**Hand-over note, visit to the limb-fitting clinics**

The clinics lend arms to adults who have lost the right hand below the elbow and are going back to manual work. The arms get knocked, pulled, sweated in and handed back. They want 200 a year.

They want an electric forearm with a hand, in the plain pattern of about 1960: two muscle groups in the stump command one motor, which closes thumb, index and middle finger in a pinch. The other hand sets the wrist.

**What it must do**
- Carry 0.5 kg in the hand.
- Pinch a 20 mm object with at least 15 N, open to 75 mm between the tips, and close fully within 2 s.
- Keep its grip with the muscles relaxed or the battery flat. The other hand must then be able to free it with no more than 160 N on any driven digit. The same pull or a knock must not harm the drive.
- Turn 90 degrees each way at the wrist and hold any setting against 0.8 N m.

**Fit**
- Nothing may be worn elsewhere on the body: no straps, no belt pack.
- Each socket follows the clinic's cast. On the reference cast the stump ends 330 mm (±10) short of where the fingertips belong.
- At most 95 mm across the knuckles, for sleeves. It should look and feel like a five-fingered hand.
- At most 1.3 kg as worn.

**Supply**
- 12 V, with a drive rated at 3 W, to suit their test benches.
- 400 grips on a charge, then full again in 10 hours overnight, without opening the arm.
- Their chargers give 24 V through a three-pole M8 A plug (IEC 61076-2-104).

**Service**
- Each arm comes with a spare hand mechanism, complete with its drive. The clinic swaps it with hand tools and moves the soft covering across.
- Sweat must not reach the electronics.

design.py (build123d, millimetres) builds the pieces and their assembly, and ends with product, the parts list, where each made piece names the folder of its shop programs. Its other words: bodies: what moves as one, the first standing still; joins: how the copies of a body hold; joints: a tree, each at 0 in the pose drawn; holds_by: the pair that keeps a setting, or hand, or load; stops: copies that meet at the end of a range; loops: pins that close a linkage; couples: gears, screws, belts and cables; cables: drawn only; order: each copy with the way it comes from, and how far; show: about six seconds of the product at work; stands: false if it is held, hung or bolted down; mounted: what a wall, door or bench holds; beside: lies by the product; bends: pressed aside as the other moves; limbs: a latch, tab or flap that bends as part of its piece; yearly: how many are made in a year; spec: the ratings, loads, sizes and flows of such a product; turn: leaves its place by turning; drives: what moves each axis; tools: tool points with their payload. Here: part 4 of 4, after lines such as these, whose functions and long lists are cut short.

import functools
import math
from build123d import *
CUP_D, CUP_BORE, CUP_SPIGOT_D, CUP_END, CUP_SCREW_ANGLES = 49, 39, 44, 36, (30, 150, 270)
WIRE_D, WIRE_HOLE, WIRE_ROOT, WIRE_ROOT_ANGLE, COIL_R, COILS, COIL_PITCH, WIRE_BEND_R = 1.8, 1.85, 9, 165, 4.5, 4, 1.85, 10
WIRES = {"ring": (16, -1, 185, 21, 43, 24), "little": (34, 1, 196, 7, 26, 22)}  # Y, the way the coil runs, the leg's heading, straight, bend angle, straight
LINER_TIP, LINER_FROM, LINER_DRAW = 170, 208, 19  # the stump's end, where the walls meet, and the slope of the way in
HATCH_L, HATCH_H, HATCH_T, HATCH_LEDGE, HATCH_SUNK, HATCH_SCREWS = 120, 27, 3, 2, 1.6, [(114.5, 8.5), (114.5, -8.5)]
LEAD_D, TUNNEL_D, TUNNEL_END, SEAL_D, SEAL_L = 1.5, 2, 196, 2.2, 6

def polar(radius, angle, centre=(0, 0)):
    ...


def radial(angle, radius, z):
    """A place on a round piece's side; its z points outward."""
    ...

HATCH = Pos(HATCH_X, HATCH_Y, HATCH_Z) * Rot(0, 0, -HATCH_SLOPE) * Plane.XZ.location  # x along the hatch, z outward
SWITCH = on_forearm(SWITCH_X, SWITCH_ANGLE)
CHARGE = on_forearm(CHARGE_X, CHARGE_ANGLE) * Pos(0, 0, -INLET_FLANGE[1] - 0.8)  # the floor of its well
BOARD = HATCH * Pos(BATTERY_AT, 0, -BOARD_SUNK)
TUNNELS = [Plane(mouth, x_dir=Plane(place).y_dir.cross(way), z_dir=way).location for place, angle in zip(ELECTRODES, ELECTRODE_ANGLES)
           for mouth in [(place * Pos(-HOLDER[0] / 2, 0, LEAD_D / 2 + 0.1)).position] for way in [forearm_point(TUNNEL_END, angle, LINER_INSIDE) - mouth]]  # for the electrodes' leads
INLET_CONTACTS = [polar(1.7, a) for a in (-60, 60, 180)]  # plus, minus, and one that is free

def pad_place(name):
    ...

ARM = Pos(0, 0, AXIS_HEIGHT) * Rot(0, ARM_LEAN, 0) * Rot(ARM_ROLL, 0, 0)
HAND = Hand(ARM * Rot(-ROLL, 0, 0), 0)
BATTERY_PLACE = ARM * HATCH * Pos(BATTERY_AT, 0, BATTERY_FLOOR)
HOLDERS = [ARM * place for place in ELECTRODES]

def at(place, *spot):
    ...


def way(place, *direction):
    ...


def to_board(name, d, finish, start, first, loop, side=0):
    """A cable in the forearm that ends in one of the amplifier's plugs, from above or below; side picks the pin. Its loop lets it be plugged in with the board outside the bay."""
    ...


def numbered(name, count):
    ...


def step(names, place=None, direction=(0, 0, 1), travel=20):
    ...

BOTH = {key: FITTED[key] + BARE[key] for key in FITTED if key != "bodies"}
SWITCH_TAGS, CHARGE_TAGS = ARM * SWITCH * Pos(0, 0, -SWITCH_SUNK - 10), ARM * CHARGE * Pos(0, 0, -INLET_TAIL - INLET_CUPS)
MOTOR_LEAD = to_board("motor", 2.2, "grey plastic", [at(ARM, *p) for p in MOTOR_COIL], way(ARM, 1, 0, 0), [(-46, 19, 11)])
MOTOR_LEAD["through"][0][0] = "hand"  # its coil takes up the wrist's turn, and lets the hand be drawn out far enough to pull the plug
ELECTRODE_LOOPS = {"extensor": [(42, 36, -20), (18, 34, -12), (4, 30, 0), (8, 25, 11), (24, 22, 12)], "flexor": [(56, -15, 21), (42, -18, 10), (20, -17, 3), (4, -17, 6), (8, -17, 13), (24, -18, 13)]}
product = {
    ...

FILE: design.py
    # Charging: 24 V from a plug-in supply of 0.1 A at the M8 charging socket, J6, through a diode and a regulator that holds 46 mA; a timer on the board ends the charge after 10 hours. The main switch on J2 joins the pack to the charger or to the drive, never to both.
    # Motor: a DRV8871 bridge, limited to 0.7 A either way after a start at full current, which stops 2 s after the muscle tenses; plug J3, twin lead, coaxial plug in the wrist, terminal strip with the suppression capacitor. No brake, no encoder.
    # Electrodes: flexor (closes) on J5 and extensor (opens) on J4, each a screened twin lead into an AD623, a 75 Hz high-pass, a narrow 50 Hz notch and an averager, its screen on the middle bar.
    # Each channel holds the other off ahead of its time-out, so both at once stop the motor, however long the grip has lasted.
    # Under 11 V, measured while the digits run free, the hand only opens. Without power the grip stays as it is, and the other hand frees it by pulling fingers or thumb back against the clutch.
    "cables": [*BOTH["cables"], MOTOR_LEAD,
               *[to_board("battery", 1.3, colour, [at(BATTERY_PLACE, side, -4, 0)], way(BATTERY_PLACE, 0, 0, -1), loop, side)
                 for side, colour, loop in ((-1, "red plastic", [(4, -8, 13), (2, -15, 9), (-12, -17, 2), (-28, -17, 2), (-36, -18, 8)]), (1, "black plastic", [(4, -8, 14.5), (2, -15, 10.5), (-12, -17, 3.5), (-28, -17, 3.5), (-36, -18, 9.5)]))],
               *[to_board("switch", 1.1, "red plastic", [at(SWITCH_TAGS, 4.7 * k, 0, 0), at(SWITCH_TAGS, 4.7 * k + 2, 0, -4)], way(SWITCH_TAGS, 0, 0, -1),
                          [(-27, 24, 7 + 1.3 * k), (-10, 31, 5 + 1.3 * k), (2, 31, 12 + 1.3 * k), (-2, 27, 20 + 1.3 * k), (-12, 22, 18)], 2 * k) for k in (-1, 0, 1)],
               *[to_board("charge", 1, colour, [at(CHARGE_TAGS, *INLET_CONTACTS[k > 0], 0), at(CHARGE_TAGS, 4, 1.5 * k, -3)], way(CHARGE_TAGS, 0, 0, -1),
                          [(-14, 14 + k, -3), (-10, 2, -8 + k), (-12, -12, -7 + k), (-20, -17, -3 + k), (-24, -19, 7), (-18, -19, 12)], 0.75 * k) for k, colour in ((-1, "red plastic"), (1, "black plastic"))],
               *[to_board(name, LEAD_D, "grey plastic", [at(ARM * tunnel, 0, 0, z) for z in (-6, 12, 30)], way(ARM * tunnel, 0, 0, 1), loop) for (name, loop), tunnel in zip(ELECTRODE_LOOPS.items(), TUNNELS)]],
    "order": [
        *BOTH["order"],
        *[{"group": f"electrode {k + 1}", "steps": [step(f"Electrode holder-{k + 1}"), step(numbered("Electrode bar", 6)[3 * k:3 * k + 3], place, travel=8)]} for k, place in enumerate(HOLDERS)],
        {"group": "inner socket", "steps": [step("Inner socket-1"), *[step(f"Lead seal-{k + 1}", ARM * tunnel, (0, 0, -1), 12) for k, tunnel in enumerate(TUNNELS)],
                                            *[{"put": [f"@electrode {k + 1}"], "path": [way(place, 0, 0, 25), [130, 0, 40]]} for k, place in enumerate(HOLDERS)]]},
        {"group": "hatch", "steps": [step("Battery hatch-1"), step(numbered("Battery pad", 2), ARM * HATCH, (0, 0, -1), 10)]},
        {"group": "outer fingers", "steps": [step("Finger carrier-1"), step(["Ring finger wire-1", "Little finger wire-1"], HAND.fingers(0), (*polar(1, WIRE_ROOT_ANGLE), 0)),
                                             *[step(f"Finger pad-{k + 1}", pad_place(name), (0, 0, -1)) for k, name in enumerate(WIRES)]]},
        {"group": "plugged hand", "steps": [step("@mechanism"), step("Wrist plug-1", ARM, (1, 0, 0))]},
        step("Forearm shell-1"), step(numbered("Hatch insert", 2), ARM * HATCH), step(numbered("Board insert", 2), ARM * BOARD, travel=60),
        step("Wrist cup-1", ARM, (-1, 0, 0)), step("@inner socket", ARM, (polar(1, LINER_DRAW)[0], 0, polar(1, LINER_DRAW)[1]), 170),
        step("Charging socket-1", ARM * CHARGE), step("Socket nut-1", ARM * CHARGE, (0, 0, -1), 70),
        # That nut, the switch and the amplifier go in through the battery bay; all six plugs are put on the amplifier while it is still outside
        {"put": ["Main switch-1", "Switch slider-1"], "path": [way(ARM * SWITCH, 0, 0, -8), *(way(ARM * HATCH, *move) for move in ((25, 0, 0), (0, -23.5, 0), (0, 0, 50)))]},
        step(numbered("Switch screw", 2), ARM * SWITCH), step("Battery pad-3", ARM * HATCH, travel=30),
        step("Amplifier board-1", ARM * BOARD, travel=55), step(numbered("Board screw", 2), ARM * BOARD, travel=60),
        step("Hatch gasket-1", ARM * HATCH, travel=30), step("Battery-1", ARM * HATCH, travel=30),
        {"put": ["@hatch"], "turn": {"at": at(ARM * HATCH, 0, 0, -HATCH_T), "axis": way(ARM * HATCH, 0, -1, 0), "angle": 1.5}, "path": [way(ARM * HATCH, 3, 0, 0.1), way(ARM * HATCH, 0, 0, 20)]},
        step(numbered("Hatch screw", 2), ARM * HATCH),
        step("@plugged hand", ARM, (-1, 0, 0), 55), *[step(f"Cup screw-{k + 1}", HAND.axial(0) * radial(a, 1, 0), travel=10) for k, a in enumerate(CUP_SCREW_ANGLES)],
        step("@outer fingers", HAND.frame, (0, 1, 0)), step("Carrier pin-1", HAND.frame, (-1, 0, 0)), step("Palm block-1", HAND.frame, (0, 1, 0), 40), step(numbered("Palm screw", 2), HAND.frame, (0, 1, 0), 50),
        step("Hand shell-1", ARM, (-1, 0, 0), 170), step("Glove-1", ARM, (-1, 0, 0), 240), step("@spare mechanism", Pos(), (0, -1, 0), 60)],
    "show": [{"move": {**move, "release": 0, "spare release": 0}, "seconds": seconds} for move, seconds in (
        ({"fingers": -28, "spare fingers": -30}, 1), ({"fingers": 20, "spare fingers": 0}, 1.5), ({"wrist": -60}, 1), ({"fingers": -28}, 1.5), ({"wrist": 40, "fingers": 0}, 1.2), ({"wrist": 0}, 0.6))],
    "stands": False, "mounted": ["Inner socket-1"], "beside": ["Gear housing-2"],  # the socket's brim hangs on the wearer's elbow
    "spec": {"grams": 1590, "size": [540, None, None], "volts": 12, "watts": 3},
}
